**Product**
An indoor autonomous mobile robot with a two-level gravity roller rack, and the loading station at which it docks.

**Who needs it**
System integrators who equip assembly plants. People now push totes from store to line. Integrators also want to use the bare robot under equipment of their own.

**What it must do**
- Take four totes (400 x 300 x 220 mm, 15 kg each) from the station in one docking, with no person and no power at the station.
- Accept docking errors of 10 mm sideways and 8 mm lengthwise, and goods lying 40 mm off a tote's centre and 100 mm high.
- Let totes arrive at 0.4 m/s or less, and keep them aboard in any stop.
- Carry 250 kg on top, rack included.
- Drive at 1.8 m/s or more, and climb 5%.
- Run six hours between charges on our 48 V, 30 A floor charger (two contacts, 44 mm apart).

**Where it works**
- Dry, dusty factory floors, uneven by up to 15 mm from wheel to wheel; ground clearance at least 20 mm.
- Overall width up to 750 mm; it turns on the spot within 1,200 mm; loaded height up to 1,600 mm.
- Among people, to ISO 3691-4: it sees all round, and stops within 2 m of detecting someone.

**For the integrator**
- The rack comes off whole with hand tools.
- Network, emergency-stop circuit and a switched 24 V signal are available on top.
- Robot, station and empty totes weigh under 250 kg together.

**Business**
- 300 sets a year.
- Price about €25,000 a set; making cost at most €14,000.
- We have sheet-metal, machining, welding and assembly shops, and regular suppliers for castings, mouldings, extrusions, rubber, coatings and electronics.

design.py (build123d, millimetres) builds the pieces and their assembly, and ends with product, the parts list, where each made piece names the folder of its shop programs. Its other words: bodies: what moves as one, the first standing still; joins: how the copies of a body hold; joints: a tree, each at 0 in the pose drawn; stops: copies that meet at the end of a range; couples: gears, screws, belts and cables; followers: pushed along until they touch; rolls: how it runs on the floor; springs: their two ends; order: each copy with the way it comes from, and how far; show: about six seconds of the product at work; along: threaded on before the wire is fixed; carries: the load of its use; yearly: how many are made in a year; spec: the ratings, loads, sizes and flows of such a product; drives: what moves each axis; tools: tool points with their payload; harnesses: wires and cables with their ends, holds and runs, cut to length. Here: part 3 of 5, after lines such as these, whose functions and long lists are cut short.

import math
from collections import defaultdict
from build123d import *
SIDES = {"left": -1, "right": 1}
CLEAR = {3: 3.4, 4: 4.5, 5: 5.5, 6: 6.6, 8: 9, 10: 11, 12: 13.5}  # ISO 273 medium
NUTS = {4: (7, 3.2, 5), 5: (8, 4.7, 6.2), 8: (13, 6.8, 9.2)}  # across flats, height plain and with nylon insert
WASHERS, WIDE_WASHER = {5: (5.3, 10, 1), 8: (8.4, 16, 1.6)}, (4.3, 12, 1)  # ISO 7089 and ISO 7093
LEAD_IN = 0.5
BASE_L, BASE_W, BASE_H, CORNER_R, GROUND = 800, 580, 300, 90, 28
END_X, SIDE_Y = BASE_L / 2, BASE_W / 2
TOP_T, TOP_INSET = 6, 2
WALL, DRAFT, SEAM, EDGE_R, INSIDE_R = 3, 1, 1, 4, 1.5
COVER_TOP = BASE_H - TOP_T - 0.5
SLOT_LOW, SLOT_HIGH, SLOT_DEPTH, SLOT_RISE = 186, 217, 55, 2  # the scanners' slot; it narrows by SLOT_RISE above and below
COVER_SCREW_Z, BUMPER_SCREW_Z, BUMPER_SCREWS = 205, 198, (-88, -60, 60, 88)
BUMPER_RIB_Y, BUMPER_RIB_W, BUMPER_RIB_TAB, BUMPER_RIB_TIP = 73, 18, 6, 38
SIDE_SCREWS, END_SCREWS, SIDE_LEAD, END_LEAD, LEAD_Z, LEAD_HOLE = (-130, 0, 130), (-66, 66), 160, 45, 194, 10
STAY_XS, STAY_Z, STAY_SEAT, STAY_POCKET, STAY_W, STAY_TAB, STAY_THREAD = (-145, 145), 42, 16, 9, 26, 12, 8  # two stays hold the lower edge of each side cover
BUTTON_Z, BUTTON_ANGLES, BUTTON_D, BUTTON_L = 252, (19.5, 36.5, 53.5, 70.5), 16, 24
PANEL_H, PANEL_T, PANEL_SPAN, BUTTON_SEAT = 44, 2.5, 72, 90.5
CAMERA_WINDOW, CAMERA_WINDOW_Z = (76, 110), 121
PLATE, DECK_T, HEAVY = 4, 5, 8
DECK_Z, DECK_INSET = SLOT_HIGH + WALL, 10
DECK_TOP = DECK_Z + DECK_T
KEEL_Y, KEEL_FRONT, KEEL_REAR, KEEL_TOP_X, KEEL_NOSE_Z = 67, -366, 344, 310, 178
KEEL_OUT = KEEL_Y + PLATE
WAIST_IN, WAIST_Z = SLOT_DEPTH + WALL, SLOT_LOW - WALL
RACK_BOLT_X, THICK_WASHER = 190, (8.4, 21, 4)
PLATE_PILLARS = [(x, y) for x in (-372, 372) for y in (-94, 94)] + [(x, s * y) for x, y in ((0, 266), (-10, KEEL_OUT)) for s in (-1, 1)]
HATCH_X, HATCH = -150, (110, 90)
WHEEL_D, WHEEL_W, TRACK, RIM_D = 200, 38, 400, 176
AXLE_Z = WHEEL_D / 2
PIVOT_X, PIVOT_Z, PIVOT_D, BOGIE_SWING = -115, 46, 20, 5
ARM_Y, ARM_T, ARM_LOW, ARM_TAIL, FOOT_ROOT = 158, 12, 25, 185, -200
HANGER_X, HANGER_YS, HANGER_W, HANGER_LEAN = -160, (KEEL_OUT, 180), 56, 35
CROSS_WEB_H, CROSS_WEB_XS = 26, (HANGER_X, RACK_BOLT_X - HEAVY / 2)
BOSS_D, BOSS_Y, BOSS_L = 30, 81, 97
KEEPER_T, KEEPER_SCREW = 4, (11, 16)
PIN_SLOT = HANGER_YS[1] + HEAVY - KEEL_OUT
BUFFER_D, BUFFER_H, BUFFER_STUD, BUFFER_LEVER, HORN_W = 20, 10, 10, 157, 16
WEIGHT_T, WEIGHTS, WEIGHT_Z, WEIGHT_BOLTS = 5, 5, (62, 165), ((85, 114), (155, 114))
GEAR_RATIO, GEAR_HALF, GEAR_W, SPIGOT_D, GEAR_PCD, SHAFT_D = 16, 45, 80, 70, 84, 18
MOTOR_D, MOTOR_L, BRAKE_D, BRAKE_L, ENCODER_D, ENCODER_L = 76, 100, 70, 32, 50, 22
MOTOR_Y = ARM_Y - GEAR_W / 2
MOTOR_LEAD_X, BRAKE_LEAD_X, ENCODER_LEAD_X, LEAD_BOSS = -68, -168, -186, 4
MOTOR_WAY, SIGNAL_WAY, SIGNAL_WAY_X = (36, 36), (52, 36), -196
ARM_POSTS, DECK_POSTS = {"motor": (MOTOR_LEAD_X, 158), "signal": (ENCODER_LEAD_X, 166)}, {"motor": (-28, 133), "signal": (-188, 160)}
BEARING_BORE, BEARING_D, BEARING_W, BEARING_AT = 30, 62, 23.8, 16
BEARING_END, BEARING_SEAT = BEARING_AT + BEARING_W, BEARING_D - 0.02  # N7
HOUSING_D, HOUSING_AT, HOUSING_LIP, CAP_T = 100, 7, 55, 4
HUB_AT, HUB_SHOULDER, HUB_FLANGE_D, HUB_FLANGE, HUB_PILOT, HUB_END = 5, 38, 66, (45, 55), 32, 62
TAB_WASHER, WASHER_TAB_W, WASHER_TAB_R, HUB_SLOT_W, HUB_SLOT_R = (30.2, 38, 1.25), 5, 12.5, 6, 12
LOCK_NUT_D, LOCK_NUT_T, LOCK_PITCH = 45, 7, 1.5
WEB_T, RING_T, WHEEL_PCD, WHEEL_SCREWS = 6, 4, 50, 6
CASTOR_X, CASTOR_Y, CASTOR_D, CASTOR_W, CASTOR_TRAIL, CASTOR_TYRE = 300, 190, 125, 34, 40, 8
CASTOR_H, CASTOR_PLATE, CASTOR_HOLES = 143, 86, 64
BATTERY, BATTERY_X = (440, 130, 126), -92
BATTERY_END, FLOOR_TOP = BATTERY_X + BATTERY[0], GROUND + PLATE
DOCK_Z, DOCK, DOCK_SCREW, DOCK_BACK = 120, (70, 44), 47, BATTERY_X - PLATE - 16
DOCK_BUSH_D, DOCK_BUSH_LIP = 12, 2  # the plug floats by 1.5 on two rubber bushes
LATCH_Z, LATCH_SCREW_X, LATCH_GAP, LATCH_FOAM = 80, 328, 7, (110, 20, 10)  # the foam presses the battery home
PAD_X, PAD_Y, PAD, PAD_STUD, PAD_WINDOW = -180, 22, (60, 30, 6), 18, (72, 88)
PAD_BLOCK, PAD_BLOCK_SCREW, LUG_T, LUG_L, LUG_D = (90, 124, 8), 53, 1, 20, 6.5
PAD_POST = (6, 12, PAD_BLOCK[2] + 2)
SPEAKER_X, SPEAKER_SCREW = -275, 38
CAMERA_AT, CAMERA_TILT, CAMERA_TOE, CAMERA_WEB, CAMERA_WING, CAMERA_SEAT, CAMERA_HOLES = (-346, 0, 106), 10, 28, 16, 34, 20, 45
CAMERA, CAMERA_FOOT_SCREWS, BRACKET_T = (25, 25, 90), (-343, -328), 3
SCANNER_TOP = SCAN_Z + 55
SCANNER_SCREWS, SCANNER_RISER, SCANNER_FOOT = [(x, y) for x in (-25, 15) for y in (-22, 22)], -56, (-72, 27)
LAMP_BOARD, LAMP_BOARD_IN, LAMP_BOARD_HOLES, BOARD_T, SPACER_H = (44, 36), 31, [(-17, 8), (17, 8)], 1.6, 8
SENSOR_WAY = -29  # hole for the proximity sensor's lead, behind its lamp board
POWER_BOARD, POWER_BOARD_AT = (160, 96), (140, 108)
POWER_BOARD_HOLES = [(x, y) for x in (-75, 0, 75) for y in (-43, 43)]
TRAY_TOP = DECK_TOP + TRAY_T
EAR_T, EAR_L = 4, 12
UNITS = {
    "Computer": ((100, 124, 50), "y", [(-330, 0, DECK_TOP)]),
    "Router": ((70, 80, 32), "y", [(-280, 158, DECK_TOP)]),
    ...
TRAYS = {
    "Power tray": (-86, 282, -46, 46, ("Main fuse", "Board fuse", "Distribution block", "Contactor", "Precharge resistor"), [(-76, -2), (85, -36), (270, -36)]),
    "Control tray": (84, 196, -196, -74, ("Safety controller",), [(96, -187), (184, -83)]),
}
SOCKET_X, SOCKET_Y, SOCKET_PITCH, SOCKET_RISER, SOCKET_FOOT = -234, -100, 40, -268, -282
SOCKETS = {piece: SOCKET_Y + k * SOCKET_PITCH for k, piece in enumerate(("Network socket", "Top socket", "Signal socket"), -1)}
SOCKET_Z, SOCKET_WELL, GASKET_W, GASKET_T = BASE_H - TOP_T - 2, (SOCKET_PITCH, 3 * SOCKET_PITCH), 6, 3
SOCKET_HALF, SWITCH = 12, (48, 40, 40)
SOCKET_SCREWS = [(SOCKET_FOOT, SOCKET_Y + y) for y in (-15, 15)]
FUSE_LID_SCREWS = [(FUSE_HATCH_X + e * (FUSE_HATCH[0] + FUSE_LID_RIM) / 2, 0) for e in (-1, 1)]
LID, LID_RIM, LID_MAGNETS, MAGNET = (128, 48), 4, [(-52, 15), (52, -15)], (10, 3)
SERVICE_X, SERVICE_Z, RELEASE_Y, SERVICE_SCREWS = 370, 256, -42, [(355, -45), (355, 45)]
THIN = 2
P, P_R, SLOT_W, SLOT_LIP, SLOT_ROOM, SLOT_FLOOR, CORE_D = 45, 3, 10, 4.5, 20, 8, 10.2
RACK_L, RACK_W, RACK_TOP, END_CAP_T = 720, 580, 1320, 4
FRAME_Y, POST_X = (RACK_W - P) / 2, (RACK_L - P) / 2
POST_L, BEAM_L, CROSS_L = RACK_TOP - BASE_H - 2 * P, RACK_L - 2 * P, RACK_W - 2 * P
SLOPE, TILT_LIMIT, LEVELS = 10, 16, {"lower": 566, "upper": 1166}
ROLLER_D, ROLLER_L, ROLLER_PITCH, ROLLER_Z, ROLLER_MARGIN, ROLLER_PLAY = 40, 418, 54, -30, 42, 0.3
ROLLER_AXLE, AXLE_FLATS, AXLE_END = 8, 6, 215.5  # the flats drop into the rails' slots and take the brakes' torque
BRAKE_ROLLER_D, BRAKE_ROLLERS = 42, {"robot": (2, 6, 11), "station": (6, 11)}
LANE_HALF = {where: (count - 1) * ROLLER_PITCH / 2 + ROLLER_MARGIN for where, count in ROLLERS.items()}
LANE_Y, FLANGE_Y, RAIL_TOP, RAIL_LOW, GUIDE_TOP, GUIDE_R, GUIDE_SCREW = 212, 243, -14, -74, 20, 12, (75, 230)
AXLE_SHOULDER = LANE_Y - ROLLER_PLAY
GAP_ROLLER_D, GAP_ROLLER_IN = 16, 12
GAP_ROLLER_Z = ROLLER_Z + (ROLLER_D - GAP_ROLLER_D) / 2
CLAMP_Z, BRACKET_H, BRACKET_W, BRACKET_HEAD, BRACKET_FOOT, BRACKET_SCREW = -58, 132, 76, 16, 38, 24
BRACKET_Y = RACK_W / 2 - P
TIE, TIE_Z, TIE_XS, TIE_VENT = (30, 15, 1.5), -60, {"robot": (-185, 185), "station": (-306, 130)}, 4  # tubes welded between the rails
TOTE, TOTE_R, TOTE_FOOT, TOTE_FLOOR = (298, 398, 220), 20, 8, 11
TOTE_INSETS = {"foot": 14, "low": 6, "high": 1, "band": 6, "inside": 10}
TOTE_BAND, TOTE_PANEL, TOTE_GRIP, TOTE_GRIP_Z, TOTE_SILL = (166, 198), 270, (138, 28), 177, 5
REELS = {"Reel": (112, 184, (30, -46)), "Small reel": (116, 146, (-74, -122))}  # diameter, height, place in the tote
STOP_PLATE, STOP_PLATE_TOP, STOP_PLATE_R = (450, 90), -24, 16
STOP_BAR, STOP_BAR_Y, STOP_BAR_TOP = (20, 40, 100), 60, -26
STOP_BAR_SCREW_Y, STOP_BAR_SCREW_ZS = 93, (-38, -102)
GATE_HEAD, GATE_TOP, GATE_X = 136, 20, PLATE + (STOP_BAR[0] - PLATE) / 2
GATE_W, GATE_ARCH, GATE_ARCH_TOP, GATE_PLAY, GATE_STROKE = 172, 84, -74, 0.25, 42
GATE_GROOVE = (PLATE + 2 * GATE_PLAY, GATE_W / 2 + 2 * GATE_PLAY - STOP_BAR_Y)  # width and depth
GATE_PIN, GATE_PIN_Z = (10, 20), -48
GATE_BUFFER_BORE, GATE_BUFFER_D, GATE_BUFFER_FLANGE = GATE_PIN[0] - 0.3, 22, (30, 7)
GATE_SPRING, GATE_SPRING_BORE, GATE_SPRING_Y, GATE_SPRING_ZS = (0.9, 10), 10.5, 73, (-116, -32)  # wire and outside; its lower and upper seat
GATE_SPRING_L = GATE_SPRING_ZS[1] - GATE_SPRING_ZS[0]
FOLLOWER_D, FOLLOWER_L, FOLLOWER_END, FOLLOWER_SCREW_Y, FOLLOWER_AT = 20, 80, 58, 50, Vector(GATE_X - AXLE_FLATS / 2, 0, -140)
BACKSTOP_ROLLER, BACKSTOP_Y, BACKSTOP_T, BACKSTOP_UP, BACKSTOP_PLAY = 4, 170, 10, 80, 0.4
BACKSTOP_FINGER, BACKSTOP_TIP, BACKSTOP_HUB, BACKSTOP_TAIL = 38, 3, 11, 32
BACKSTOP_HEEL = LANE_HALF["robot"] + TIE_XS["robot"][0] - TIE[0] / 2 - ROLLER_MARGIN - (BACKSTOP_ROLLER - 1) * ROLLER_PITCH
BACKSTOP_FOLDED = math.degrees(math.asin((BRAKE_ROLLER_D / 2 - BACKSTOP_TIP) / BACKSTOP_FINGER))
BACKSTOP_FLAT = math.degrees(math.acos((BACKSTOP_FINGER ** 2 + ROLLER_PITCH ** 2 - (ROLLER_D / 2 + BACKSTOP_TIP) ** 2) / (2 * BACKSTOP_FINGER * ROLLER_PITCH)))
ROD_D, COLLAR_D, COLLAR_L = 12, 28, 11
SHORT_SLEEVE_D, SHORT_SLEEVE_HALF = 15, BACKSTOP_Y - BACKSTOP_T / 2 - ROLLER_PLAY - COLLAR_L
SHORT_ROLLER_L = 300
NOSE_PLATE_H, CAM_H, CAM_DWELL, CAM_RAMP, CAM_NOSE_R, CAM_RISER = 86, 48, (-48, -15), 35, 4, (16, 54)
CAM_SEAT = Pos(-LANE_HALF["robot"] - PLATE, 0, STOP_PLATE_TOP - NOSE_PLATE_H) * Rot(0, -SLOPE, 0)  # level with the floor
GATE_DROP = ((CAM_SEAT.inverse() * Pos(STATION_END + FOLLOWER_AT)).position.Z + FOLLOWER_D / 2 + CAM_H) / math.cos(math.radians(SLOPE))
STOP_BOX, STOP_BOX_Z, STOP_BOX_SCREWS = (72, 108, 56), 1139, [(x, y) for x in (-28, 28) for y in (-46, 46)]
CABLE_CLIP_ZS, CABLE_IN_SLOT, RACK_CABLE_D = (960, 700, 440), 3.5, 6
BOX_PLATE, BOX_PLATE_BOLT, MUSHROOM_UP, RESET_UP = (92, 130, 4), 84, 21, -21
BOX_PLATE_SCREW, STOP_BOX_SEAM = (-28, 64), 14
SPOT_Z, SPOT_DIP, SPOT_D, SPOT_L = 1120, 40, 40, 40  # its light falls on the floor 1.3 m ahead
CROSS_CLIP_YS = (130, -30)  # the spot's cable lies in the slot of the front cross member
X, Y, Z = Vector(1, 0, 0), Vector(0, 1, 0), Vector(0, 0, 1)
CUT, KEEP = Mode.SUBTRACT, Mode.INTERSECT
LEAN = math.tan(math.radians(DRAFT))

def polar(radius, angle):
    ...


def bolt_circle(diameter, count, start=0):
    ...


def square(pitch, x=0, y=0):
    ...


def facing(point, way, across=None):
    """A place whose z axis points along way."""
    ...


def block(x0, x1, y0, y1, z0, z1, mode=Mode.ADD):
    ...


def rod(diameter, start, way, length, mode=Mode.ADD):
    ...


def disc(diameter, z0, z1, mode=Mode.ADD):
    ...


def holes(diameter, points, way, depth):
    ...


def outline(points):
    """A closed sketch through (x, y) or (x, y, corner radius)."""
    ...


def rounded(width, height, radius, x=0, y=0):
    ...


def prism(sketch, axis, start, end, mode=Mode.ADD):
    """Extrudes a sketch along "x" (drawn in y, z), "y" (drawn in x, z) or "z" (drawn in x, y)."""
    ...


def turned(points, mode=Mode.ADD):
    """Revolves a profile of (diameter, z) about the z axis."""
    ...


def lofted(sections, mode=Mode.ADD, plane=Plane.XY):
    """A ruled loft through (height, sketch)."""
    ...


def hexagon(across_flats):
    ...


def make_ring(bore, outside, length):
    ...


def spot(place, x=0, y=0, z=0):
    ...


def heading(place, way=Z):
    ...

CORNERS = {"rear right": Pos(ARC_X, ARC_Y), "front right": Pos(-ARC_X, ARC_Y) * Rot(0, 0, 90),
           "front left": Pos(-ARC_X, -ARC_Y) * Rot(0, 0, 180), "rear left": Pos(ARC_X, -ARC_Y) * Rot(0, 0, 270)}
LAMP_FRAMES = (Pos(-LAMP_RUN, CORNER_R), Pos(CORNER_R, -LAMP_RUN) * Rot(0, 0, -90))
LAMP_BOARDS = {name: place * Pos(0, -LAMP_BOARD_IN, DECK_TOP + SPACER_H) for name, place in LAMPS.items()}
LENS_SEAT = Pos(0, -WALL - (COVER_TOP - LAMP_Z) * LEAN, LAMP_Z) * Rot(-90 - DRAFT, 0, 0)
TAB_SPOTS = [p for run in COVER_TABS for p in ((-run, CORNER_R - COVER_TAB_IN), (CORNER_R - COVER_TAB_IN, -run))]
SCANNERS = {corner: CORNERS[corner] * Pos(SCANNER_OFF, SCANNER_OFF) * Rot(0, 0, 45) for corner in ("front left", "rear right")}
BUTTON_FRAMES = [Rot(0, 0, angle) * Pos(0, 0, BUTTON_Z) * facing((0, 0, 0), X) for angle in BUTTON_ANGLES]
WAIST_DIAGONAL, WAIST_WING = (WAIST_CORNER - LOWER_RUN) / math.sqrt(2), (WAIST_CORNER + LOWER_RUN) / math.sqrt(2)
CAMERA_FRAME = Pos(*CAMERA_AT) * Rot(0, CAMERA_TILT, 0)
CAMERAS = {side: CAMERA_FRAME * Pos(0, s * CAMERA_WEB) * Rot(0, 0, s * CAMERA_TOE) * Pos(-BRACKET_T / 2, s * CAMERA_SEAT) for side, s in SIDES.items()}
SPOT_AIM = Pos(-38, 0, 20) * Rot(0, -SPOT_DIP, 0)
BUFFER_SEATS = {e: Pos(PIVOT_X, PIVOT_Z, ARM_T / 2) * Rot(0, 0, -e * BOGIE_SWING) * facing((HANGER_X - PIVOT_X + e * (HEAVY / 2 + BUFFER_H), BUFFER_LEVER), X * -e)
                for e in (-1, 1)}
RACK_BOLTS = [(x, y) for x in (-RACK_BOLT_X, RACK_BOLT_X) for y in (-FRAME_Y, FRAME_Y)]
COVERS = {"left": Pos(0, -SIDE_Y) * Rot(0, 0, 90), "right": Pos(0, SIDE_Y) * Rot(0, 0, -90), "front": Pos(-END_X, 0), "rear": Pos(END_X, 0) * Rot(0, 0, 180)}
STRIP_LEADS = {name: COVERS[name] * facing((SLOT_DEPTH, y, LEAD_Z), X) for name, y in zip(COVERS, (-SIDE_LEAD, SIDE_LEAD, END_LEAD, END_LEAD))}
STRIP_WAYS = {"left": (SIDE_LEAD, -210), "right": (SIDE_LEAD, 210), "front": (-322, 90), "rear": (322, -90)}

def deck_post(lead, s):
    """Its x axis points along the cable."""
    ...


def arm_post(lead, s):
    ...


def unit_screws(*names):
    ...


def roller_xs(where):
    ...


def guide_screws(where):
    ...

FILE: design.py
def make_gap_roller_axle():
    with BuildPart() as axle:
        disc(AXLE_FLATS, -AXLE_END, AXLE_END)
        for s in (-1, 1):
            rod(10, (0, 0, s * AXLE_SHOULDER), Z * -s, AXLE_SHOULDER - ROLLER_L / 2 - 0.1)
    return axle.part


def make_short_roller_sleeve():
    """It carries the bearings, and stands between two collars on the backstop's axle."""
    with BuildPart() as sleeve:
        disc(SHORT_SLEEVE_D, -SHORT_SLEEVE_HALF, SHORT_SLEEVE_HALF)
        for s in (-1, 1):
            rod(SHORT_SLEEVE_D + 4, (0, 0, s * SHORT_SLEEVE_HALF), Z * -s, SHORT_SLEEVE_HALF - SHORT_ROLLER_L / 2 - 0.1)
        disc(ROD_D + 0.1, -SHORT_SLEEVE_HALF, SHORT_SLEEVE_HALF, CUT)
    return sleeve.part


def flatted_axle(shoulder=AXLE_SHOULDER, end=AXLE_END):
    with BuildPart() as axle:
        disc(ROLLER_AXLE, -end, end)
        for s in (-1, 1):
            for e in (-1, 1):
                block(e * AXLE_FLATS / 2, e * ROLLER_AXLE, -ROLLER_AXLE, ROLLER_AXLE, s * shoulder, s * end, CUT)
    return axle.part


def make_roller_axle():
    with BuildPart() as axle:
        add(flatted_axle())
        for s in (-1, 1):  # the bearings' inner rings stand out as spacers
            rod(12, (0, 0, s * AXLE_SHOULDER), Z * -s, AXLE_SHOULDER - ROLLER_L / 2 - 0.1)
    return axle.part


def make_backstop_axle():
    with BuildPart() as axle:
        disc(ROD_D, -AXLE_SHOULDER, AXLE_SHOULDER)
        chamfer(axle.edges().filter_by(GeomType.CIRCLE), LEAD_IN)
        add(flatted_axle())
    return axle.part

def make_backstop_pawl():
    """Its tail outweighs its finger and stands it up; the tail's heel then lies against a lane tie."""
    with BuildPart() as pawl:
        with BuildSketch():
            Circle(BACKSTOP_TAIL)
            add(outline([(0, 0), polar(2 * BACKSTOP_TAIL, 200), (BACKSTOP_HEEL, -2 * BACKSTOP_TAIL), (BACKSTOP_HEEL, -18)]), mode=KEEP)
            Circle(BACKSTOP_HUB)
            add(Rot(0, 0, BACKSTOP_UP) * outline([(0, -BACKSTOP_HUB), (BACKSTOP_FINGER, -BACKSTOP_TIP), (BACKSTOP_FINGER, BACKSTOP_TIP), (0, BACKSTOP_HUB)]))
            with Locations(polar(BACKSTOP_FINGER, BACKSTOP_UP)):
                Circle(BACKSTOP_TIP)
            Circle((ROD_D + BACKSTOP_PLAY) / 2, mode=CUT)
        extrude(amount=BACKSTOP_T)
    return pawl.part


def end_plate(height):
    """It closes one end of a lane, and is drawn in the lane's y and z."""
    side = [(STOP_PLATE[0] / 2, STOP_PLATE_TOP - height, STOP_PLATE_R), (STOP_PLATE[0] / 2, STOP_PLATE_TOP, 3)]
    with BuildPart() as plate:
        prism(outline(side + [(-y, z, r) for y, z, r in side[::-1]]), "z", 0, PLATE)
    return plate.part


def make_nose_plate():
    return end_plate(NOSE_PLATE_H)


def make_stop_plate():
    with BuildPart() as plate:
        add(end_plate(STOP_PLATE[1]))
        with BuildSketch(), Locations((0, GATE_PIN_Z - GATE_STROKE / 2)):
            SlotOverall(GATE_STROKE + GATE_BUFFER_D, GATE_BUFFER_D + 2, rotation=90)
        extrude(amount=PLATE, mode=CUT)
        holes(CLEAR[5], [(s * STOP_BAR_SCREW_Y, z) for s in (-1, 1) for z in STOP_BAR_SCREW_ZS], Z, PLATE)
    return plate.part


def make_stop_bar():
    """Its groove lies about x = 0, so that it serves either side."""
    (depth, width, length), (groove_w, groove_depth) = STOP_BAR, GATE_GROOVE
    with BuildPart() as bar:
        block(-depth / 2, depth / 2, STOP_BAR_Y, STOP_BAR_Y + width, STOP_BAR_TOP - length, STOP_BAR_TOP)
        block(-groove_w / 2, groove_w / 2, STOP_BAR_Y, STOP_BAR_Y + groove_depth, STOP_BAR_TOP - length, STOP_BAR_TOP, CUT)
        holes(GATE_SPRING_BORE, [(0, GATE_SPRING_Y, GATE_SPRING_ZS[0])], Z, length)
        holes(5, [(-depth / 2, STOP_BAR_SCREW_Y, z) for z in STOP_BAR_SCREW_ZS], X, depth)
    return bar.part


def make_stop_gate():
    """The release cam enters the arch between its legs; each spring stands in a window and presses on its upper end."""
    low, toe, (seat, top) = STOP_BAR_TOP - STOP_BAR[2], FOLLOWER_AT.Z - 7, GATE_SPRING_ZS
    side = [(GATE_ARCH / 2, GATE_ARCH_TOP, 6), (GATE_ARCH / 2, toe, 3), (FOLLOWER_END, toe, 3), (FOLLOWER_END, low, 2), (GATE_W / 2, low, 3),
            (GATE_W / 2, STOP_BAR_TOP, 3), (GATE_HEAD / 2, STOP_BAR_TOP, 2), (GATE_HEAD / 2, GATE_TOP, 8)]
    with BuildPart() as gate:
        prism(outline(side + [(-y, z, r) for y, z, r in side[::-1]]), "z", 0, PLATE)
        for y in (-GATE_SPRING_Y, GATE_SPRING_Y):
            block(y - GATE_SPRING_BORE / 2, y + GATE_SPRING_BORE / 2, seat - 2, top, 0, PLATE, CUT)
        holes(4, [(s * FOLLOWER_SCREW_Y, FOLLOWER_AT.Z) for s in (-1, 1)], Z, PLATE)
        holes(GATE_PIN[0] + 0.1, [(0, GATE_PIN_Z)], Z, PLATE)
    return gate.part


def make_follower_axle():
    shoulder = GATE_ARCH / 2 - 0.5
    with BuildPart() as axle:
        add(flatted_axle(shoulder, FOLLOWER_END))
        for s in (-1, 1):
            rod(12, (0, 0, s * shoulder), Z * -s, shoulder - FOLLOWER_L / 2 - 0.1)
        holes(CLEAR[4], [(-ROLLER_AXLE / 2, 0, s * FOLLOWER_SCREW_Y) for s in (-1, 1)], X, ROLLER_AXLE)
    return axle.part


def make_release_cam():
    """Its origin lies on the nose plate's lower front edge, and its riser stands behind that plate."""
    width, height = CAM_RISER
    riser = [tuple(spot(Rot(0, 0, -SLOPE), PLATE + x, z))[:2] for x, z in ((width, 4), (width / 2, height), (0, height), (0, 0))]
    apex = CAM_DWELL[0] - CAM_H / math.tan(math.radians(CAM_RAMP))
    with BuildPart() as cam:
        prism(outline([(0, 0), (apex, 0, CAM_NOSE_R), (CAM_DWELL[0], -CAM_H, 12), (CAM_DWELL[1], -CAM_H, 8), *riser]), "z", 0, HEAVY)
    return cam.part


def make_tote():
    (length, width, height), (band_low, band_high), sill = TOTE, TOTE_BAND, TOTE_GRIP_Z - TOTE_GRIP[1] / 2
    plans = {name: rounded(length - 2 * inset, width - 2 * inset, TOTE_R - inset / 2) for name, inset in TOTE_INSETS.items()}
    with BuildPart() as tote:
        prism(plans["foot"], "z", 0, TOTE_FOOT)
        lofted([(TOTE_FOOT, plans["low"]), (band_low, plans["high"])])
        prism(plans["band"], "z", band_low, band_high)
        prism(rounded(length - 2 * TOTE_INSETS["high"], TOTE_PANEL, 4), "z", band_low, band_high)  # the long sides run smooth up to the collar
        prism(rounded(length, width, TOTE_R), "z", band_high, height)
        fillet(tote.edges().group_by(Axis.Z)[-1], 2)
        prism(rounded(TOTE_GRIP[0] + 2 * TOTE_SILL, TOTE_SILL, 2, 0, sill - TOTE_SILL / 2), "y", -width / 2 - 1, width / 2 + 1)
        prism(plans["inside"], "z", TOTE_FLOOR, height, CUT)
        prism(rounded(*TOTE_GRIP, 8, 0, TOTE_GRIP_Z), "y", -width, width, CUT)
    return tote.part


def make_reel(name):
    diameter, height, _ = REELS[name]
    with BuildPart() as reel:
        turned([(0, 0), (diameter, 0), (diameter, 6), (diameter - 8, 6), (diameter - 8, height - 6), (diameter, height - 6), (diameter, height, 3), (0, height)])
    return reel.part


# ---------------------------------------------------------------- standard parts
STANDARDS = {"Cap screw": "ISO4762", "Button screw": "ISO7380", "Sunk screw": "ISO10642"}
CAP_HEADS = {3: (5.5, 2.5), 4: (7, 3), 5: (8.5, 4), 6: (10, 5), 8: (13, 6), 10: (16, 8)}  # head, key
BUTTON_HEADS = {3: 5.7, 4: 7.6, 5: 9.5, 6: 10.5, 8: 14}
SMALL_KEYS = {3: 2, 4: 2.5, 5: 3, 6: 4, 8: 5, 12: 8}


def make_screw(kind, d, length):
    if kind == "Cap screw":
        head, key = [(d, 0), (CAP_HEADS[d][0], 0), (CAP_HEADS[d][0], d), (0, d)], CAP_HEADS[d][1]
    elif kind == "Button screw":
        across = BUTTON_HEADS[d]
        head, key = [(d, 0), (across, 0), (0.92 * across, 0.22 * d), (0.8 * d, 0.55 * d), (0, 0.55 * d)], SMALL_KEYS[d]
    else:
        head, key = [(d, -0.62 * d), (2.24 * d, 0), (0, 0)], SMALL_KEYS[d]
    with BuildPart() as screw:
        turned([(0, -length), (d, -length), *head])
        prism(hexagon(key), "z", head[-1][1] - 0.45 * d, head[-1][1], CUT)
    return screw.part


def make_nut(d, locking=True):
    """ISO 10511 with nylon insert, or ISO 4032."""
    flats, body, height = NUTS[d]
    with BuildPart() as nut:
        prism(hexagon(flats), "z", 0, body)
        if locking:
            disc(0.88 * flats, body, height)
        disc(d, 0, height, CUT)
    return nut.part


def make_gate_pin():
    with BuildPart() as pin:
        disc(GATE_PIN[0], 0, GATE_PIN[1])
        chamfer(pin.edges().filter_by(GeomType.CIRCLE), 0.4)
    return pin.part


def make_gate_buffer():
    with BuildPart() as buffer:
        add(make_ring(GATE_BUFFER_BORE, GATE_BUFFER_D, GATE_PIN[1] - PLATE))
        add(make_ring(GATE_BUFFER_BORE, *GATE_BUFFER_FLANGE))
    return buffer.part


def make_thumb_screw():
    """DIN 653, M4 x 8."""
    with BuildPart() as screw:
        disc(16, 0, 3.5)
        chamfer(screw.edges().filter_by(GeomType.CIRCLE), 0.4)
        disc(4, -8, 0)
    return screw.part


# ---------------------------------------------------------------- where each copy goes, and in which order
PLACES, BODIES = defaultdict(list), defaultdict(list, base=[])
JOINS, JOINTS, STOPS, COUPLES, SPRINGS, FOLLOWERS, DRIVES, WHEELS = ([] for _ in range(8))


def copy(piece, place, body="base"):
    """Records one more copy of a piece, and gives its name."""
    PLACES[piece].append(place)
    BODIES[body].append(f"{piece}-{len(PLACES[piece])}")
    return BODIES[body][-1]


def placed(piece, shape):
    return [place * shape for place in PLACES[piece]]


def xyz(vector):
    return [round(v, 4) + 0 for v in Vector(vector)]


def put(names, way=None, travel=60):
    step = {"put": [names] if isinstance(names, str) else list(names)}
    return step if way is None else {**step, "from": xyz(Vector(way).normalized()), "travel": travel}


def led(name, *moves):
    """A step with several straight moves, from the copy's place outward."""
    return {"put": [name], "path": [xyz(move) for move in moves]}


def group(name, steps, way=None, travel=60):
    """Steps that build a group aside and then fit it."""
    return [*[s for s in steps if "group" in s], {"group": name, "steps": [s for s in steps if "group" not in s]}, put("@" + name, way, travel)]


def fasten(piece, points, way, body="base", frame=Pos(), travel=None):
    """The step that fits screws, nuts or washers at points of a frame; they come from way.
    Screws that have no locking nut go in with medium thread locker; those through the PC-ABS covers, which it would crack, have a nylon patch."""
    names = [copy(piece, frame * facing(point, way), body) for point in points]
    return put(names, heading(frame, way), travel or (int(piece.rpartition("x")[2]) + 2 if " screw M" in piece else 16))


def join(kind, first, *others):
    JOINS.extend([first, other, kind] for other in others)


def hinge(name, on, at, axis, **more):
    JOINTS.append({"name": name, "type": "hinge", "on": on, "moves": name, "at": xyz(at), "axis": xyz(axis), **more})
    return name


def slider(name, on, at, axis, **more):
    JOINTS.append({"name": name, "type": "slide", "on": on, "moves": name, "at": xyz(at), "axis": xyz(axis), **more})
    return name


def upright(y0, y1):
    """Stands a flat piece that is drawn in x, z between two values of y."""
    return Plane.XZ.offset(-max(y0, y1)).location


def chassis():
    """MAG fillet welds; the tabs of keel, ribs and stays and the pillars' spigots locate them in the deck."""
    floor = copy("Keel floor", Pos(0, 0, GROUND))
    walls = {s: copy("Keel wall", upright(s * KEEL_Y, s * KEEL_OUT)) for s in (-1, 1)}
    bulkhead = copy("Keel bulkhead", Plane.YZ.offset(BATTERY_X - PLATE).location)
    brace = copy("Keel tie", Pos(CASTOR_X, 0, FLOOR_TOP + BATTERY[2] + 1))
    deck = copy("Deck", Pos(0, 0, DECK_Z))
    waists = [copy("Waist strip", Rot(0, 0, turn)) for turn in (180, 0)]
    bearers = []
    for corner, place in CORNERS.items():
        for s in (-1, 1):
            bearers += [copy("Bumper rib", place * Rot(0, 0, 45) * upright(s * BUMPER_RIB_Y, s * (BUMPER_RIB_Y + PLATE)))]
            join("weld", bearers[-1], waists["right" in corner], deck)
    steps = [put(floor), put(walls[-1], -Y), put(walls[1], Y), put([bulkhead, brace], Z, 200), put(deck, Z), put(bearers, -Z, 200)]
    for s, wall in walls.items():
        hangers = [copy("Pivot hanger", Pos(PIVOT_X, 0, PIVOT_Z) * upright(s * y, s * (y + HEAVY))) for y in HANGER_YS]
        gusset = copy("Hanger gusset", Pos(HANGER_X, 0) * Rot(0, 0, 90 - 90 * s) * Plane.YZ.location)
        rib = copy("Castor rib", Pos(CASTOR_X, 0) * Rot(0, 0, 90 - 90 * s) * Plane.YZ.location)
        shelf = copy("Castor shelf", Pos(CASTOR_X, s * CASTOR_Y, CASTOR_H) * Rot(0, 0, -90 * s))
        webs = [copy("Cross web", Pos(x, 0) * Rot(0, 0, 90 - 90 * s) * Plane.YZ.location) for x in CROSS_WEB_XS]
        join("weld", wall, floor, bulkhead, brace, deck, hangers[0], rib, shelf)
        join("weld", deck, *hangers, rib)
        join("weld", webs[0], *hangers)
        join("weld", gusset, webs[0], hangers[1])
        for web in webs:
            join("weld", web, deck, wall, waists[s > 0])
        join("weld", shelf, rib)
        steps += [put(webs, -Z, 200), put([*hangers, rib], -Z, 200), put(gusset, Y * s), put(shelf, -Z, 130)]
    ends = [copy("End strip", Rot(0, 0, turn) * Plane.YZ.offset(END_X - WAIST_IN - PLATE).location) for turn in (180, 0)]
    pillars = [copy(piece, Pos(x, y, DECK_TOP)) for piece, points in (("Rack pillar", RACK_BOLTS), ("Plate pillar", PLATE_PILLARS)) for x, y in points]
    join("weld", deck, *waists, *ends, *pillars)
    stays = []
    for waist, turn in zip(waists, (180, 0)):
        for x in STAY_XS:
            stays += [copy("Skirt stay", Pos(x, 0) * Rot(0, 0, turn) * Plane.YZ.location)]
            join("weld", stays[-1], deck, waist)
    return group("chassis", [*steps, put(waists[0], -Y, 160), put(waists[1], Y, 160), put(stays, -Z, 200), put(ends[0], -X), put(ends[1], X), put(pillars, Z, 20)])


def castor(name, on, x, y):
    place = Pos(x, y)
    axle = place * facing((CASTOR_TRAIL, 0, CASTOR_D / 2), Y)
    swivel = hinge(f"{name} swivel", on, (x, y, CASTOR_H - 5), Z)
    wheel = hinge(f"{name} castor wheel", swivel, axle.position, Y)
    parts = [copy("Castor plate", place, on), copy("Castor fork", place, swivel), copy("Castor wheel", axle, wheel), copy("Castor tyre", axle, wheel)]
    WHEELS.append([wheel, parts[-1]])
    return [put(parts, -Z, 30), fasten("Button screw M8x12", [(*p, CASTOR_H - 4) for p in square(CASTOR_HOLES, x, y)], -Z, on, travel=150)]


def bogie(side, s):
    out, pivot = Y * s, Vector(PIVOT_X, 0, PIVOT_Z)
    # it rocks only as the floor rises and falls under its two wheels
    body = hinge(f"{side} bogie", "base", pivot + out * (BOSS_Y + BOSS_L / 2), Y, range=[-BOGIE_SWING, BOGIE_SWING], holds_by="load")
    wheel = hinge(f"{side} wheel", body, (0, s * TRACK / 2, AXLE_Z), Y)
    rotor = hinge(f"{side} rotor", body, (-GEAR_HALF - MOTOR_L / 2, s * MOTOR_Y, AXLE_Z), X)
    axle, motor = facing((0, s * ARM_Y, AXLE_Z), out), facing((-GEAR_HALF, s * MOTOR_Y, AXLE_Z), -X, Z)

    arm = copy("Bogie arm", upright(s * ARM_Y, s * (ARM_Y + ARM_T)), body)
    foot = copy("Bogie foot", Pos(-CASTOR_X, s * CASTOR_Y, CASTOR_H), body)
    boss = copy("Pivot boss", facing(pivot + out * BOSS_Y, out), body)
    bushes = [copy("Pivot bush", facing(pivot + out * y, way), body) for y, way in ((BOSS_Y, -out), (BOSS_Y + BOSS_L, out))]
    join("weld", arm, foot, boss)
    join("press", boss, *bushes)

    output, magnets, stator = copy("Gearbox output", axle, wheel), copy("Motor rotor", motor, rotor), copy("Motor stator", motor, body)
    gearmotor = [copy("Gearbox", axle, body), output, stator, magnets, copy("Motor brake", motor, body), copy("Motor encoder", motor, body)]
    COUPLES.append({"follows": rotor, "drive": wheel, "ratio": s * GEAR_RATIO, "between": [magnets, output], "unit": True})
    DRIVES.append({"joint": wheel, "by": [stator, magnets], "rated": 20, "peak": 40, "speed": 1146, "brake": True})

    housing, outer = copy("Bearing housing", axle, body), copy("Bearing outer", axle * Pos(0, 0, BEARING_AT), body)
    hub, inner = copy("Wheel hub", axle, wheel), copy("Bearing inner", axle * Pos(0, 0, BEARING_AT), wheel)
    cap, key = copy("Bearing cap", axle * Pos(0, 0, BEARING_END), body), copy("Shaft key", axle, wheel)
    join("press", housing, outer)
    join("press", hub, inner)
    hub_steps = [put(housing), put([outer, inner], out, 30), put(cap, out, 10), put(hub, out, 45),
                 put(copy("Tab washer", axle * Pos(0, 0, BEARING_AT - TAB_WASHER[2]), wheel), -out, 15),
                 put(copy("Lock nut", axle * Pos(0, 0, BEARING_AT - TAB_WASHER[2] - LOCK_NUT_T), wheel), -out, 15)]
    rim = [copy(piece, facing((0, s * TRACK / 2, AXLE_Z), out), wheel) for piece in ("Drive wheel", "Drive tyre")]
    WHEELS.append([wheel, rim[1]])
    ring_at = HUB_FLANGE[1] + WEB_T

    buffers = {e: copy("Bogie buffer", upright(s * ARM_Y, s * (ARM_Y + ARM_T)) * place, body) for e, place in BUFFER_SEATS.items()}
    STOPS.extend({"joint": body, "at": -e * BOGIE_SWING, "between": [buffer, f"Cross web-{2 + s}"]} for e, buffer in buffers.items())
    steps = [put(arm), put(boss, -out, 40), put(foot, -X, 60), put(bushes[0], -out, 25), put(bushes[1], out, 25),
             *[led(buffer, heading(Rot(0, e * BOGIE_SWING, 0), X) * (-e * (BUFFER_STUD + 2)), Z * 30) for e, buffer in buffers.items()],
             *group(f"{side} gearmotor", [put(gearmotor), put(key, X, 10)], -out, 100),
             *group(f"{side} hub", hub_steps, out),
             fasten("Cap screw M8x60", [(*p, BEARING_END + CAP_T) for p in bolt_circle(GEAR_PCD, 4, 45)], Z, body, axle),
             put(rim, out, 50), put(copy("Wheel ring", axle * Pos(0, 0, ring_at), wheel), out, 10),
             fasten("Cap screw M6x20", [(*p, ring_at + RING_T) for p in bolt_circle(WHEEL_PCD, WHEEL_SCREWS)], Z, wheel, axle),
             *[put(copy("Traction weight", upright(s * (ARM_Y - k * WEIGHT_T), s * (ARM_Y - (k + 1) * WEIGHT_T)), body), X, 180) for k in range(WEIGHTS)],
             fasten("Cap screw M10x35", [(x, s * (ARM_Y - WEIGHTS * WEIGHT_T), z) for x, z in WEIGHT_BOLTS], -out, body),
             put([copy("Tie post", arm_post(lead, s), body) for lead in ARM_POSTS], -out, 12),
             *castor(f"front {side}", body, -CASTOR_X, s * CASTOR_Y)]
    keeper_y, leg = KEEL_OUT + PIN_SLOT, Pos(pivot) * Rot(0, -HANGER_LEAN, 0)
    screws = fasten("Cap screw M5x12", [(e * KEEPER_SCREW[0], s * (keeper_y + KEEPER_T), KEEPER_SCREW[1]) for e in (-1, 1)], out, frame=leg, travel=120)
    return [*group(body, steps)[:-1], led("@" + body, X * 8, -Z * 200),  # the tyre passes behind the hanger's eye
            put(copy("Pivot pin", leg * facing(out * KEEL_OUT, out, Z)), out, 170),
            led(copy("Pin keeper", leg * upright(s * keeper_y, s * (keeper_y + KEEPER_T))), heading(leg) * 5, out * 12, -Z * 100), screws]


def keel_equipment():
    seat = FLOOR_TOP + PAD_BLOCK[2]
    block_top, pad_low, lug_z = seat + PAD_BLOCK[2], seat - PAD[2], seat + PAD_POST[2]
    studs, posts = ([(PAD_X + e * PAD_STUD, s * PAD_Y) for s in (-1, 1)] for e in (-1, 1))
    pads = [put(copy("Pad block", Pos(PAD_X, 0, seat))), put([copy("Charging pad", Pos(PAD_X, s * PAD_Y, pad_low)) for s in (-1, 1)], -Z, 10),
            fasten("Sunk screw M5x25", [(*p, pad_low) for p in studs], -Z), fasten("Washer M5", [(*p, block_top) for p in studs], Z),
            fasten("Nut M5", [(*p, block_top + WASHERS[5][2]) for p in studs], Z)]
    # pad, copper post and lug are clamped metal to metal, with no plastic in the stack
    terminals = [fasten("Pad post", [(*p, seat) for p in posts], Z), fasten("Sunk screw M5x30", [(*p, pad_low) for p in posts], -Z),
                 fasten("Cable lug", [(*p, lug_z) for p in posts], Z), fasten("Washer M5", [(*p, lug_z + LUG_T) for p in posts], Z),
                 fasten("Nut M5", [(*p, lug_z + LUG_T + WASHERS[5][2]) for p in posts], Z)]
    cameras = [put(copy("Camera bracket", Pos()))]
    for place in CAMERAS.values():
        cameras += [put(copy("Depth camera", place), heading(CAMERA_FRAME, -X), 40),
                    fasten("Cap screw M3x8", [(BRACKET_T, 0, s * CAMERA_HOLES / 2) for s in (-1, 1)], X, frame=place)]
    latch, foam = copy("Battery latch", Pos(0, 0, LATCH_Z)), copy("Latch foam", facing((BATTERY_END + LATCH_GAP, 0, LATCH_Z), -X))
    join("glue", latch, foam)
    return [put(copy("Battery plug", Pos(BATTERY_X, 0, DOCK_Z)), -X, 330),
            *[fasten(piece, [(BATTERY_X - PLATE - EAR_T - rise, s * DOCK_SCREW, DOCK_Z) for s in (-1, 1)], -X)
              for piece, rise in (("Plug bush", 0), ("Wide washer", DOCK_BUSH_LIP), ("Cap screw M4x12", DOCK_BUSH_LIP + WIDE_WASHER[2]))],
            put(copy("Pad frame", Pos(PAD_X, 0, FLOOR_TOP)), -X, 250), *group("charging pads", pads)[:-1], led("@charging pads", Z * 12, -X * 250),
            fasten("Cap screw M4x20", [(PAD_X, s * PAD_BLOCK_SCREW, block_top) for s in (-1, 1)], Z), *terminals,
            put(copy("Loudspeaker", Pos(SPEAKER_X, 0, FLOOR_TOP)), -X, 140),
            fasten("Cap screw M4x8", [(SPEAKER_X, s * SPEAKER_SCREW, FLOOR_TOP + EAR_T) for s in (-1, 1)], Z),
            *group("cameras", cameras, -X, 80), fasten("Button screw M4x16", [(x, 0, GROUND) for x in CAMERA_FOOT_SCREWS], -Z),
            *[led(copy("Nut M4", Pos(x, 0, FLOOR_TOP + BRACKET_T)), Z * 12, Y * 30, -X * 90) for x in CAMERA_FOOT_SCREWS],
            put(copy("Battery", Pos(BATTERY_X, 0, FLOOR_TOP)), X, 470), *group("battery latch", [put(latch), put(foam, -X, 50)], X, 50),
            *[fasten("Button screw M4x6", [(LATCH_SCREW_X, s * (KEEL_OUT + THIN), LATCH_Z)], Y * s) for s in (-1, 1)]]


def deck_equipment():
    linings = [copy("Hatch guard", Pos(HATCH_X, 0, DECK_TOP)),
               *[copy(piece, Pos(x, s * MOTOR_Y, DECK_TOP)) for piece, x in (("Motor lead guard", MOTOR_LEAD_X), ("Signal lead guard", SIGNAL_WAY_X)) for s in (-1, 1)],
               *[copy("Deck grommet", board * Pos(0, SENSOR_WAY, -SPACER_H)) for board in LAMP_BOARDS.values()],
               *[copy("Deck grommet", Pos(*p, DECK_TOP)) for p in STRIP_WAYS.values()]]
    JOINS.extend([lining, "Deck-1", "snap"] for lining in linings)
    posts = [copy("Tie post", deck_post(lead, s)) for lead in DECK_POSTS for s in (-1, 1)]
    steps = [put(linings, Z, 12), put(posts, Z, 12)]
    for lead, strip in zip(STRIP_LEADS.values(), ("Waist strip-1", "Waist strip-2", "End strip-1", "End strip-2")):
        grommet = copy("Waist grommet", lead * Pos(0, 0, WALL + PLATE))
        join("snap", grommet, strip)
        steps += [put(grommet, heading(lead), 12)]
    for name, (*_, screws) in TRAYS.items():
        steps += [put(copy(name, Pos(0, 0, DECK_TOP)), Z, 80), fasten("Cap screw M4x10", [(*p, TRAY_TOP) for p in screws], Z)]
    for name, (_, _, points) in UNITS.items():
        z = points[0][2]
        steps += [put([copy(name, Pos(*p)) for p in points], Z, 80),
                  fasten("Cap screw M4x8" if z == DECK_TOP else "Cap screw M4x10", [(*p, z + EAR_T) for p in unit_screws(name)], Z)]
    board = Pos(*POWER_BOARD_AT, DECK_TOP + SPACER_H)
    steps += [fasten("Board spacer", [(*p, -SPACER_H) for p in POWER_BOARD_HOLES], Z, frame=board), put(copy("Power board", board), Z, 80),
              fasten("Cap screw M3x14", [(*p, BOARD_T) for p in POWER_BOARD_HOLES], Z, frame=board)]
    for corner, place in SCANNERS.items():
        top = place * Pos(0, 0, SCANNER_TOP)
        scanner = [put(copy("Laser scanner", top)), put(copy("Scanner bracket", top), Z, 40), fasten("Button screw M5x10", [(*p, BRACKET_T) for p in SCANNER_SCREWS], Z, frame=top)]
        steps += [*group(f"{corner} scanner", scanner, Z, 130),
                  fasten("Cap screw M5x8", [(SCANNER_FOOT[0], s * SCANNER_FOOT[1], DECK_TOP + BRACKET_T) for s in (-1, 1)], Z, frame=place)]
    lamps = LAMP_BOARDS.values()
    steps += [fasten("Board spacer", [spot(lamp, *p, -SPACER_H) for lamp in lamps for p in LAMP_BOARD_HOLES], Z),
              put([copy("Lamp board", lamp) for lamp in lamps], Z, 80),
              *[led(copy("Proximity sensor", lamp * Pos(0, 0, -SPACER_H - DECK_T)), -Z * 6, heading(lamp, Y) * 40) for lamp in lamps],
              fasten("Cap screw M3x20", [spot(lamp, *p, BOARD_T) for lamp in lamps for p in LAMP_BOARD_HOLES], Z)]
    well, gasket = copy("Socket bracket", Pos()), copy("Socket gasket", Pos(SOCKET_X, SOCKET_Y, SOCKET_Z))
    join("glue", well, gasket)
    sockets = [put(well), put([copy(piece, Pos(SOCKET_X, y, SOCKET_Z)) for piece, y in SOCKETS.items()], -Z, 16),
               fasten("Socket nut", [(SOCKET_X, y, SOCKET_Z) for y in SOCKETS.values()], Z), put(gasket, Z, 16)]
    switch = facing((SERVICE_X, 0, SERVICE_Z), X)
    return [*steps, *group("sockets", sockets, Z, 80),
            fasten("Cap screw M4x6", [(*p, DECK_TOP + THIN) for p in SOCKET_SCREWS], Z),
            put(copy("Service panel", Pos()), Z, 80), fasten("Cap screw M4x6", [(*p, DECK_TOP + THIN) for p in SERVICE_SCREWS], Z),
            led(copy("Battery switch", switch), -X * 28, Z * 70), put(copy("Switch nut", switch), X, 30),
            fasten("Black button", [(SERVICE_X, RELEASE_Y, SERVICE_Z)], X, travel=30), fasten("Button nut", [(SERVICE_X - THIN, RELEASE_Y, SERVICE_Z)], -X, travel=26)]


def corner_covers():
    steps = []
    for corner, place in CORNERS.items():
        out = heading(place, X + Y)
        cover = copy("Button corner" if corner == "rear left" else "Corner cover", place)
        lenses = {copy("Lamp lens", place * lamp * LENS_SEAT): place * lamp * LENS_SEAT for lamp in LAMP_FRAMES}
        join("glue", cover, *lenses)
        steps += [*group(f"{corner} cover", [put(cover), *[put(lens, heading(seat, -Z), 12) for lens, seat in lenses.items()]], out),
                  fasten("Button screw M4x8", [(*p, SLOT_HIGH) for p in TAB_SPOTS], -Z, frame=place)]
    corner = CORNERS["rear left"]
    steps += [put(copy("Button panel", corner), heading(corner, X + Y), 20)]
    nut_seat = math.sqrt((CORNER_R - WALL - (COVER_TOP - BUTTON_Z) * LEAN) ** 2 - 10 ** 2)
    for frame, piece in zip(BUTTON_FRAMES, ("Red button", "Black button", "Black button", "Key switch")):  # stop, resume, power, mode
        steps += [put(copy(piece, corner * frame * Pos(0, 0, BUTTON_SEAT)), heading(corner * frame), 30),
                  fasten("Button nut", [(0, 0, nut_seat)], -Z, frame=corner * frame, travel=21)]
    return steps


def bumpers():
    """They go on and come off from outside, with the scanners left in place."""
    steps = []
    for corner, place in CORNERS.items():
        steps += [put(copy("Scanner bumper" if corner in SCANNERS else "Corner bumper", place), heading(place, X + Y), 160)]
        for piece, rise in (("Wide washer", 0), ("Button screw M4x10", WIDE_WASHER[2])):
            steps += [fasten(piece, [(WAIST_DIAGONAL + WALL + rise, y, BUMPER_SCREW_Z) for y in BUMPER_SCREWS], X, frame=place * Rot(0, 0, 45))]
    return steps


def straight_covers():
    steps = []
    ledge = Pos(0, 0, SLOT_LOW) * Rot(0, -math.degrees(math.atan(SLOT_RISE / SLOT_DEPTH)), 0)
    for name, place in COVERS.items():
        kind = "Side" if name in SIDES else "End"
        cover = copy("Side cover" if name in SIDES else f"{name.title()} cover", place)
        strip, guide = copy(f"{kind} status strip", place * ledge), copy(f"{kind} light guide", place * ledge)
        join("glue", cover, strip, guide)  # double-sided tape
        parts = [put(cover), put([strip, guide], heading(place * ledge, -X))]
        if name == "front":
            parts += [put(copy("Camera glass", place * facing((WALL, 0, CAMERA_WINDOW_Z), X)), X)]
            join("glue", cover, "Camera glass-1")
        steps += [*group(f"{name} cover", parts, heading(place, -X), 80),
                  fasten("Button screw M4x8", [(SLOT_DEPTH, y, COVER_SCREW_Z) for y in (SIDE_SCREWS if name in SIDES else END_SCREWS)], -X, frame=place)]
        if name in SIDES:
            steps += [fasten("Button screw M4x8", [(STAY_SEAT, y, STAY_Z) for y in STAY_XS], -X, frame=place)]
    return steps

def top_plate():
    return [put(copy("Top plate", Pos(0, 0, BASE_H - TOP_T)), Z, 20), fasten("Sunk screw M6x16", [(*p, BASE_H) for p in PLATE_PILLARS], Z),
            put(copy("Fuse lid", Pos(0, 0, BASE_H)), Z, 20), fasten("Thumb screw", [(*p, BASE_H + THIN) for p in FUSE_LID_SCREWS], Z),
            fasten("Socket cap", [(SOCKET_X, SOCKETS["Network socket"], SOCKET_Z + SOCKET_HALF)], Z)]


def service_lid():
    body, place = "service lid", facing((END_X, 0, SERVICE_Z), X)
    slider(body, "base", place.position, X, range=[0, 40], loose=True)
    lid, magnets = copy("Service lid", place, body), [copy("Lid magnet", place * Pos(*p, SERVICE_X - END_X), body) for p in LID_MAGNETS]
    join("glue", lid, *magnets)
    return group(body, [put(lid), put(magnets, -X, 10)], X)


def connector(end, way, barrel_way, slot_way, body):
    """A quick connector in the end of a profile that runs along way; gives its steps and its anchor."""
    barrel, anchor = copy("Connector barrel", facing(end, way, barrel_way.cross(way)), body), copy("Connector anchor", facing(end, way, slot_way), body)
    join("clamp", barrel, anchor)  # a cone screw in the barrel draws the anchor in; it is left undrawn
    return [put(barrel, barrel_way, 50), put(anchor, -way, 40)], anchor


def strut(piece, start, way, length, slot_way, onto, body, nuts=()):
    """A profile with its slot nuts and a connector at each end, which clamp it to the two profiles in onto."""
    start, barrel_way = Vector(start), X if way == Y else Y
    name = copy(piece, facing(start, way, barrel_way.cross(way)), body)
    steps = [put(name)]
    if nuts:
        steps += [put([copy("Slot nut", facing(point, face, way), body) for point, face in nuts], way, length)]
    for end, inward, other in zip((start, start + way * length), (way, -way), onto):
        more, anchor = connector(end, inward, barrel_way, slot_way, body)
        join("clamp", anchor, other)  # the slot's lips are squeezed between hammer head and profile end, and slip at about 4 kN
        steps += more
    return name, steps


def lane_frame(where, lane, frame):
    """Rails, ties, end plates and cam are TIG welded in a jig before anything else is fitted. Gives the stop plate and the steps."""
    rails = [copy("Lane rail" if where == "robot" else "Station rail", frame * Rot(0, 0, turn), lane) for turn in (0, 180)]
    ties = [copy("Lane tie", frame * Pos(x, 0, TIE_Z), lane) for x in TIE_XS[where]]
    plate = copy("Stop plate", frame * Plane.YZ.offset(LANE_HALF[where]).location, lane)
    steps = [put(rails[0]), put(ties, -Y, 10), put(rails[1], -Y, 10), put(plate, heading(frame, X), 10)]
    for rail in rails:
        join("weld", rail, *ties, plate)
    if where == "robot":
        nose = copy("Nose plate", frame * Plane.YZ.offset(-LANE_HALF[where] - PLATE).location, lane)
        cam = copy("Release cam", frame * CAM_SEAT * upright(-HEAVY / 2, HEAVY / 2), lane)
        join("weld", nose, *rails, cam)
        steps += [put(nose, heading(frame, -X), 10), put(cam, heading(frame, -Z))]
    return plate, steps


def tote_stop(name, lane, frame, plate, cam=None):
    """The bars slide up over the gate's legs and springs, and are screwed on from inside the lane. A docked robot's cam holds the gate down."""
    drop, up = GATE_DROP if cam else 0, heading(frame)
    middle, lowered = frame * Pos(GATE_X + PLATE / 2, 0), frame * Pos(0, 0, -drop)
    stop = slider(f"{name} stop", lane, spot(middle, 0, 0, GATE_ARCH_TOP), up, range=[drop - GATE_STROKE, drop])
    gate = copy("Stop gate", lowered * Plane.YZ.offset(GATE_X).location, stop)
    pin = copy("Gate pin", lowered * facing((GATE_X + PLATE, 0, GATE_PIN_Z), -X), stop)
    buffer = copy("Gate buffer", lowered * facing((GATE_X, 0, GATE_PIN_Z), -X), stop)
    axle = lowered * facing(FOLLOWER_AT, Y)
    follower = [copy("Follower axle", axle, stop), copy("Follower roller", axle, hinge(f"{name} follower", stop, axle.position, Y))]
    steps = [put(gate), put(pin, heading(frame, -X), 10), put(buffer, heading(frame, -X), 20), put(follower, heading(frame, -X), 20),
             fasten("Cap screw M4x10", [(GATE_X - AXLE_FLATS, s * FOLLOWER_SCREW_Y, FOLLOWER_AT.Z) for s in (-1, 1)], -X, stop, lowered)]
    for turn in (0, 180):
        side = middle * Rot(0, 0, turn)
        seat = side * Pos(0, GATE_SPRING_Y, GATE_SPRING_ZS[0])
        spring = copy(f"{'Open' if cam else 'Shut'} gate spring", seat, lane)
        SPRINGS.append({"copy": spring, "from": [lane, xyz(seat.position)], "to": [stop, xyz(spot(seat, 0, 0, GATE_SPRING_L - drop))]})
        steps += [put(spring, heading(frame, X), 10), put(copy("Stop bar", side, lane), -up, STOP_BAR[2] + GATE_STROKE)]
    join("weld", pin, gate)
    join("press", pin, buffer)  # pushed on once the weld is cold
    STOPS.extend({"joint": stop, "at": at, "between": [buffer, plate]} for at in (drop - GATE_STROKE, drop))
    if cam:
        FOLLOWERS.append({"joint": stop, "between": [follower[1], cam], "toward": 1})
    return [*group(stop, steps, heading(frame, X), 20),
            fasten("Button screw M5x20", [(0, s * STOP_BAR_SCREW_Y, z) for s in (-1, 1) for z in STOP_BAR_SCREW_ZS], -X, lane, frame)]


def cam_landing(frame, z):
    """How far the lane that pivots at z can tilt back before its cam lies on the top plate's front edge."""
    edge = Vector(END_X - TOP_INSET, 0, z - BASE_H)
    return edge.get_angle(Z) - math.degrees(math.acos((z - spot(frame * CAM_SEAT, 0, 0, -CAM_H).Z) / edge.length))


def backstop(level, lane, frame):
    place = frame * facing((0, 0, 0), Y)
    axle = copy("Backstop axle", place, lane)
    roller = [copy("Short roller sleeve", place, lane), copy("Short roller", place, hinge(f"{level} roller {BACKSTOP_ROLLER}", lane, place.position, Y))]
    tie = [name for name in BODIES[lane] if name.startswith("Lane tie")][0]
    steps, rise = [put(axle), put(roller, Y, ROLLER_L)], BACKSTOP_FOLDED - BACKSTOP_UP
    for side, s in SIDES.items():
        inner, outer = (s * (BACKSTOP_Y + e * BACKSTOP_T / 2) for e in (-1, 1))
        body = hinge(f"{level} {side} backstop", lane, spot(frame, 0, s * BACKSTOP_Y), Y, range=[rise, BACKSTOP_FOLDED - BACKSTOP_FLAT], holds_by="load")
        pawl = copy("Backstop pawl", frame * Rot(0, -rise, 0) * upright(inner, outer), body)
        collars = [copy("Clamp collar", frame * facing((0, y + e * ROLLER_PLAY, 0), Y * e, Z), lane) for y, e in ((inner, -s), (outer, s))]
        for collar in collars:
            join("clamp", collar, axle)
        STOPS.append({"joint": body, "at": rise, "between": [pawl, tie]})
        steps += [put(piece, Y * s, 80) for piece in (collars[0], pawl, collars[1])]
    return group(f"{level} backstop", steps, heading(frame), 50)


def roller_lane(where, level, x, z, body):
    """A lane between its two brackets, built as a group and screwed to the beams."""
    name, half = level if where == "robot" else f"station {level}", LANE_HALF[where]
    frame = Pos(x, 0, z) * Rot(0, SLOPE, 0)
    turn = {s: Rot(0, 0, 90 - 90 * s) for s in (-1, 1)}
    brackets = {s: copy("Lane bracket", Pos(x, s * BRACKET_Y, z) * turn[s], body) for s in turn}
    lane = hinge(f"{name} lane", body, (x, 0, z), Y, range=[-TILT_LIMIT - SLOPE, TILT_LIMIT - SLOPE])
    tilt = JOINTS[-1]
    cam = f"Release cam-{list(LEVELS).index(level) + 1}"
    plate, steps = lane_frame(where, lane, frame)
    steps += tote_stop(name, lane, frame * Pos(half, 0), plate, cam if where == "station" else None)
    for k, at in enumerate(roller_xs(where), 1):
        place, roller = frame * facing((at, 0, ROLLER_Z), Y), "Brake roller" if k in BRAKE_ROLLERS[where] else "Roller"
        if (where, k) != ("robot", BACKSTOP_ROLLER):
            steps += [put([copy(f"{roller} axle", place, lane), copy(roller, place, hinge(f"{name} roller {k}", lane, place.position, Y))], heading(frame), 40)]
    place = frame * facing(((half - GAP_ROLLER_IN) * (-1 if where == "robot" else 1), 0, GAP_ROLLER_Z), Y)
    steps += [put([copy("Gap roller axle", place, lane), copy("Gap roller", place, hinge(f"{name} gap roller", lane, place.position, Y))], heading(frame), 40)]
    if where == "robot":
        steps += backstop(level, lane, frame * Pos(roller_xs(where)[BACKSTOP_ROLLER - 1], 0, ROLLER_Z))
    guides = [("Left lane guide", frame), ("Lane guide", frame)] if where == "robot" else [("Station guide", frame * turn[s]) for s in turn]
    steps += [put([copy(piece, place, lane) for piece, place in guides], heading(frame), 20)]
    guide_spots = [(at, s * y, top) for at, y, top in guide_screws(where) for s in turn]
    steps += [fasten("Button screw M5x12", guide_spots, Z, lane, frame),
              *[led(copy("Nut M5", frame * facing((at, y, top - 2 * THIN), -Z), lane), heading(frame, -Z) * 10, Y * math.copysign(40, y)) for at, y, top in guide_spots]]
    for s in turn:
        def both(y):
            return [(0, s * y, 0), (0, s * y, CLAMP_Z)]
        bolts = fasten("Button screw M8x50", both(LANE_Y), Y * -s, lane, frame)["put"]
        washers = fasten("Washer M8", both(BRACKET_Y + PLATE), Y * s, lane, frame)
        steps += [*[led(bolt, Y * -s * 54, heading(frame) * (e * 90)) for bolt, e in zip(bolts, (1, -1))],
                  fasten("Lane spacer", both(LANE_Y + THIN), Y * s, lane, frame, 55), put(brackets[s], Y * s, 25), washers,
                  fasten("Nut M8", both(BRACKET_Y + PLATE + WASHERS[8][2]), Y * s, lane, frame)]
    tilt["holds_by"] = [washers["put"][1], brackets[1]]  # both sides clamp alike, together 170 N m against the totes' 46
    ends = [[bolts[1], brackets[1]]] * 2
    if name == "lower":
        tilt["range"][0], ends[0] = cam_landing(frame, z), [cam, "Top plate-1"]
    STOPS.extend({"joint": lane, "at": at, "between": pair} for at, pair in zip(tilt["range"], ends))
    feet = [(x + e * BRACKET_SCREW, s * FRAME_Y, z - BRACKET_H + PLATE) for e in (-1, 1) for s in turn]
    return [*group(lane, steps, Z, 1000), fasten("Button screw M8x16", feet, Z, body)]


def levels(where, beam, length, x, rise, posts, body):
    """Both lanes with their beams, which slide down between the posts."""
    steps = []
    for level, z in LEVELS.items():
        top = z + rise - BRACKET_H
        for s in (-1, 1):
            nuts = [((x + e * BRACKET_SCREW, s * FRAME_Y, top), Z) for e in (-1, 1)]
            steps += group(*strut(beam, (x - length / 2, s * FRAME_Y, top - P / 2), X, length, Z, [posts[-1, s], posts[1, s]], body, nuts), Z, 1000)
        steps += roller_lane(where, level, x, z + rise, body)
    return steps


def end_caps(rails, length, body):
    steps = []
    for rail in rails:
        piece, _, number = rail.rpartition("-")
        for at, way in ((0, -Z), (length, Z)):
            place = PLACES[piece][int(number) - 1] * facing((0, 0, at), way)
            steps += [put(copy("End cap", place, body), heading(place), 16)]
            join("press", steps[-1]["put"][0], rail)
    return steps


def rack():
    bottoms, tops = ({s: copy(piece, facing((-RACK_L / 2, s * FRAME_Y, z), X, Z)) for s in (-1, 1)} for piece, z in (("Bottom rail", BASE_H + P / 2), ("Top rail", RACK_TOP - P / 2)))
    steps, posts = [put(bottoms.values())], {}
    box, lamp = facing((-POST_X, -RACK_W / 2, STOP_BOX_Z), -Y), facing((-RACK_L / 2, FRAME_Y, SPOT_Z), -X, Z)
    front_nuts = {-1: [(spot(box, 0, k * BOX_PLATE_BOLT), -Y) for k in (-1, 1)], 1: [(lamp.position, -X)]}
    for e in (-1, 1):
        steps += group(*strut("Cross member", (e * POST_X, -CROSS_L / 2, BASE_H + P / 2), Y, CROSS_L, X, bottoms.values(), "base"), X * e)
        for s in (-1, 1):
            nuts = front_nuts[s] if e == -1 else ()
            posts[e, s], post = strut("Rack post", (e * POST_X, s * FRAME_Y, BASE_H + P), Z, POST_L, X, [bottoms[s], tops[s]], "base", nuts)
            steps += group(posts[e, s], post, X * e)
    steps += [*levels("robot", "Lane beam", BEAM_L, 0, 0, posts, "base"), put(tops.values(), X, RACK_L + 10), *end_caps([*bottoms.values(), *tops.values()], RACK_L, "base")]
    case = box * Pos(0, 0, BOX_PLATE[2])
    unit = [copy("Stop box", case), copy("Stop button", case * Pos(0, MUSHROOM_UP, STOP_BOX[2])), copy("Reset button", case * Pos(0, RESET_UP, STOP_BOX[2])),
            copy("Cable gland", case * facing((0, -STOP_BOX[1] / 2, 24), -Y))]
    steps += [put(copy("Box plate", box), -Y, 10), fasten("Button screw M8x16", [(0, k * BOX_PLATE_BOLT, 0) for k in (-1, 1)], Z, frame=case),
              fasten("Cap screw M5x8", [BOX_PLATE_SCREW], Z, frame=case),
              put(unit, -Y, 20), fasten("Cap screw M4x50", [(*p, STOP_BOX[2] - 10) for p in STOP_BOX_SCREWS], Z, frame=case),
              put([copy("Spot lamp", lamp), copy("Spot lens", lamp * SPOT_AIM)], -X, 20), fasten("Button screw M8x16", [(0, 0, EAR_T)], Z, frame=lamp)]
    steps = group("rack", steps, Z)
    for piece, seat, lift in (("Thick washer", 0, 5), ("Cap screw M8x70", THICK_WASHER[2], 160)):
        steps += [led(copy(piece, Pos(x, y, BASE_H + P + seat)), Z * lift, Y * math.copysign(40, y)) for x, y in RACK_BOLTS]
    for profile, places in ((posts[-1, -1], [Pos(-POST_X, -RACK_W / 2, z) for z in CABLE_CLIP_ZS]),
                            (posts[-1, 1], [Pos(-RACK_L / 2, FRAME_Y, z) * Rot(0, 0, -90) for z in CABLE_CLIP_ZS]),
                            ("Cross member-1", [Pos(-POST_X, y, BASE_H + P) * Rot(-90, 0, 0) for y in CROSS_CLIP_YS])):
        clips = [copy("Cable clip", place) for place in places]
        JOINS.extend([clip, profile, "snap"] for clip in clips)
        steps += [put(clips, heading(places[0], -Y), 12)]
    return steps


TOTE_RUNS = {}
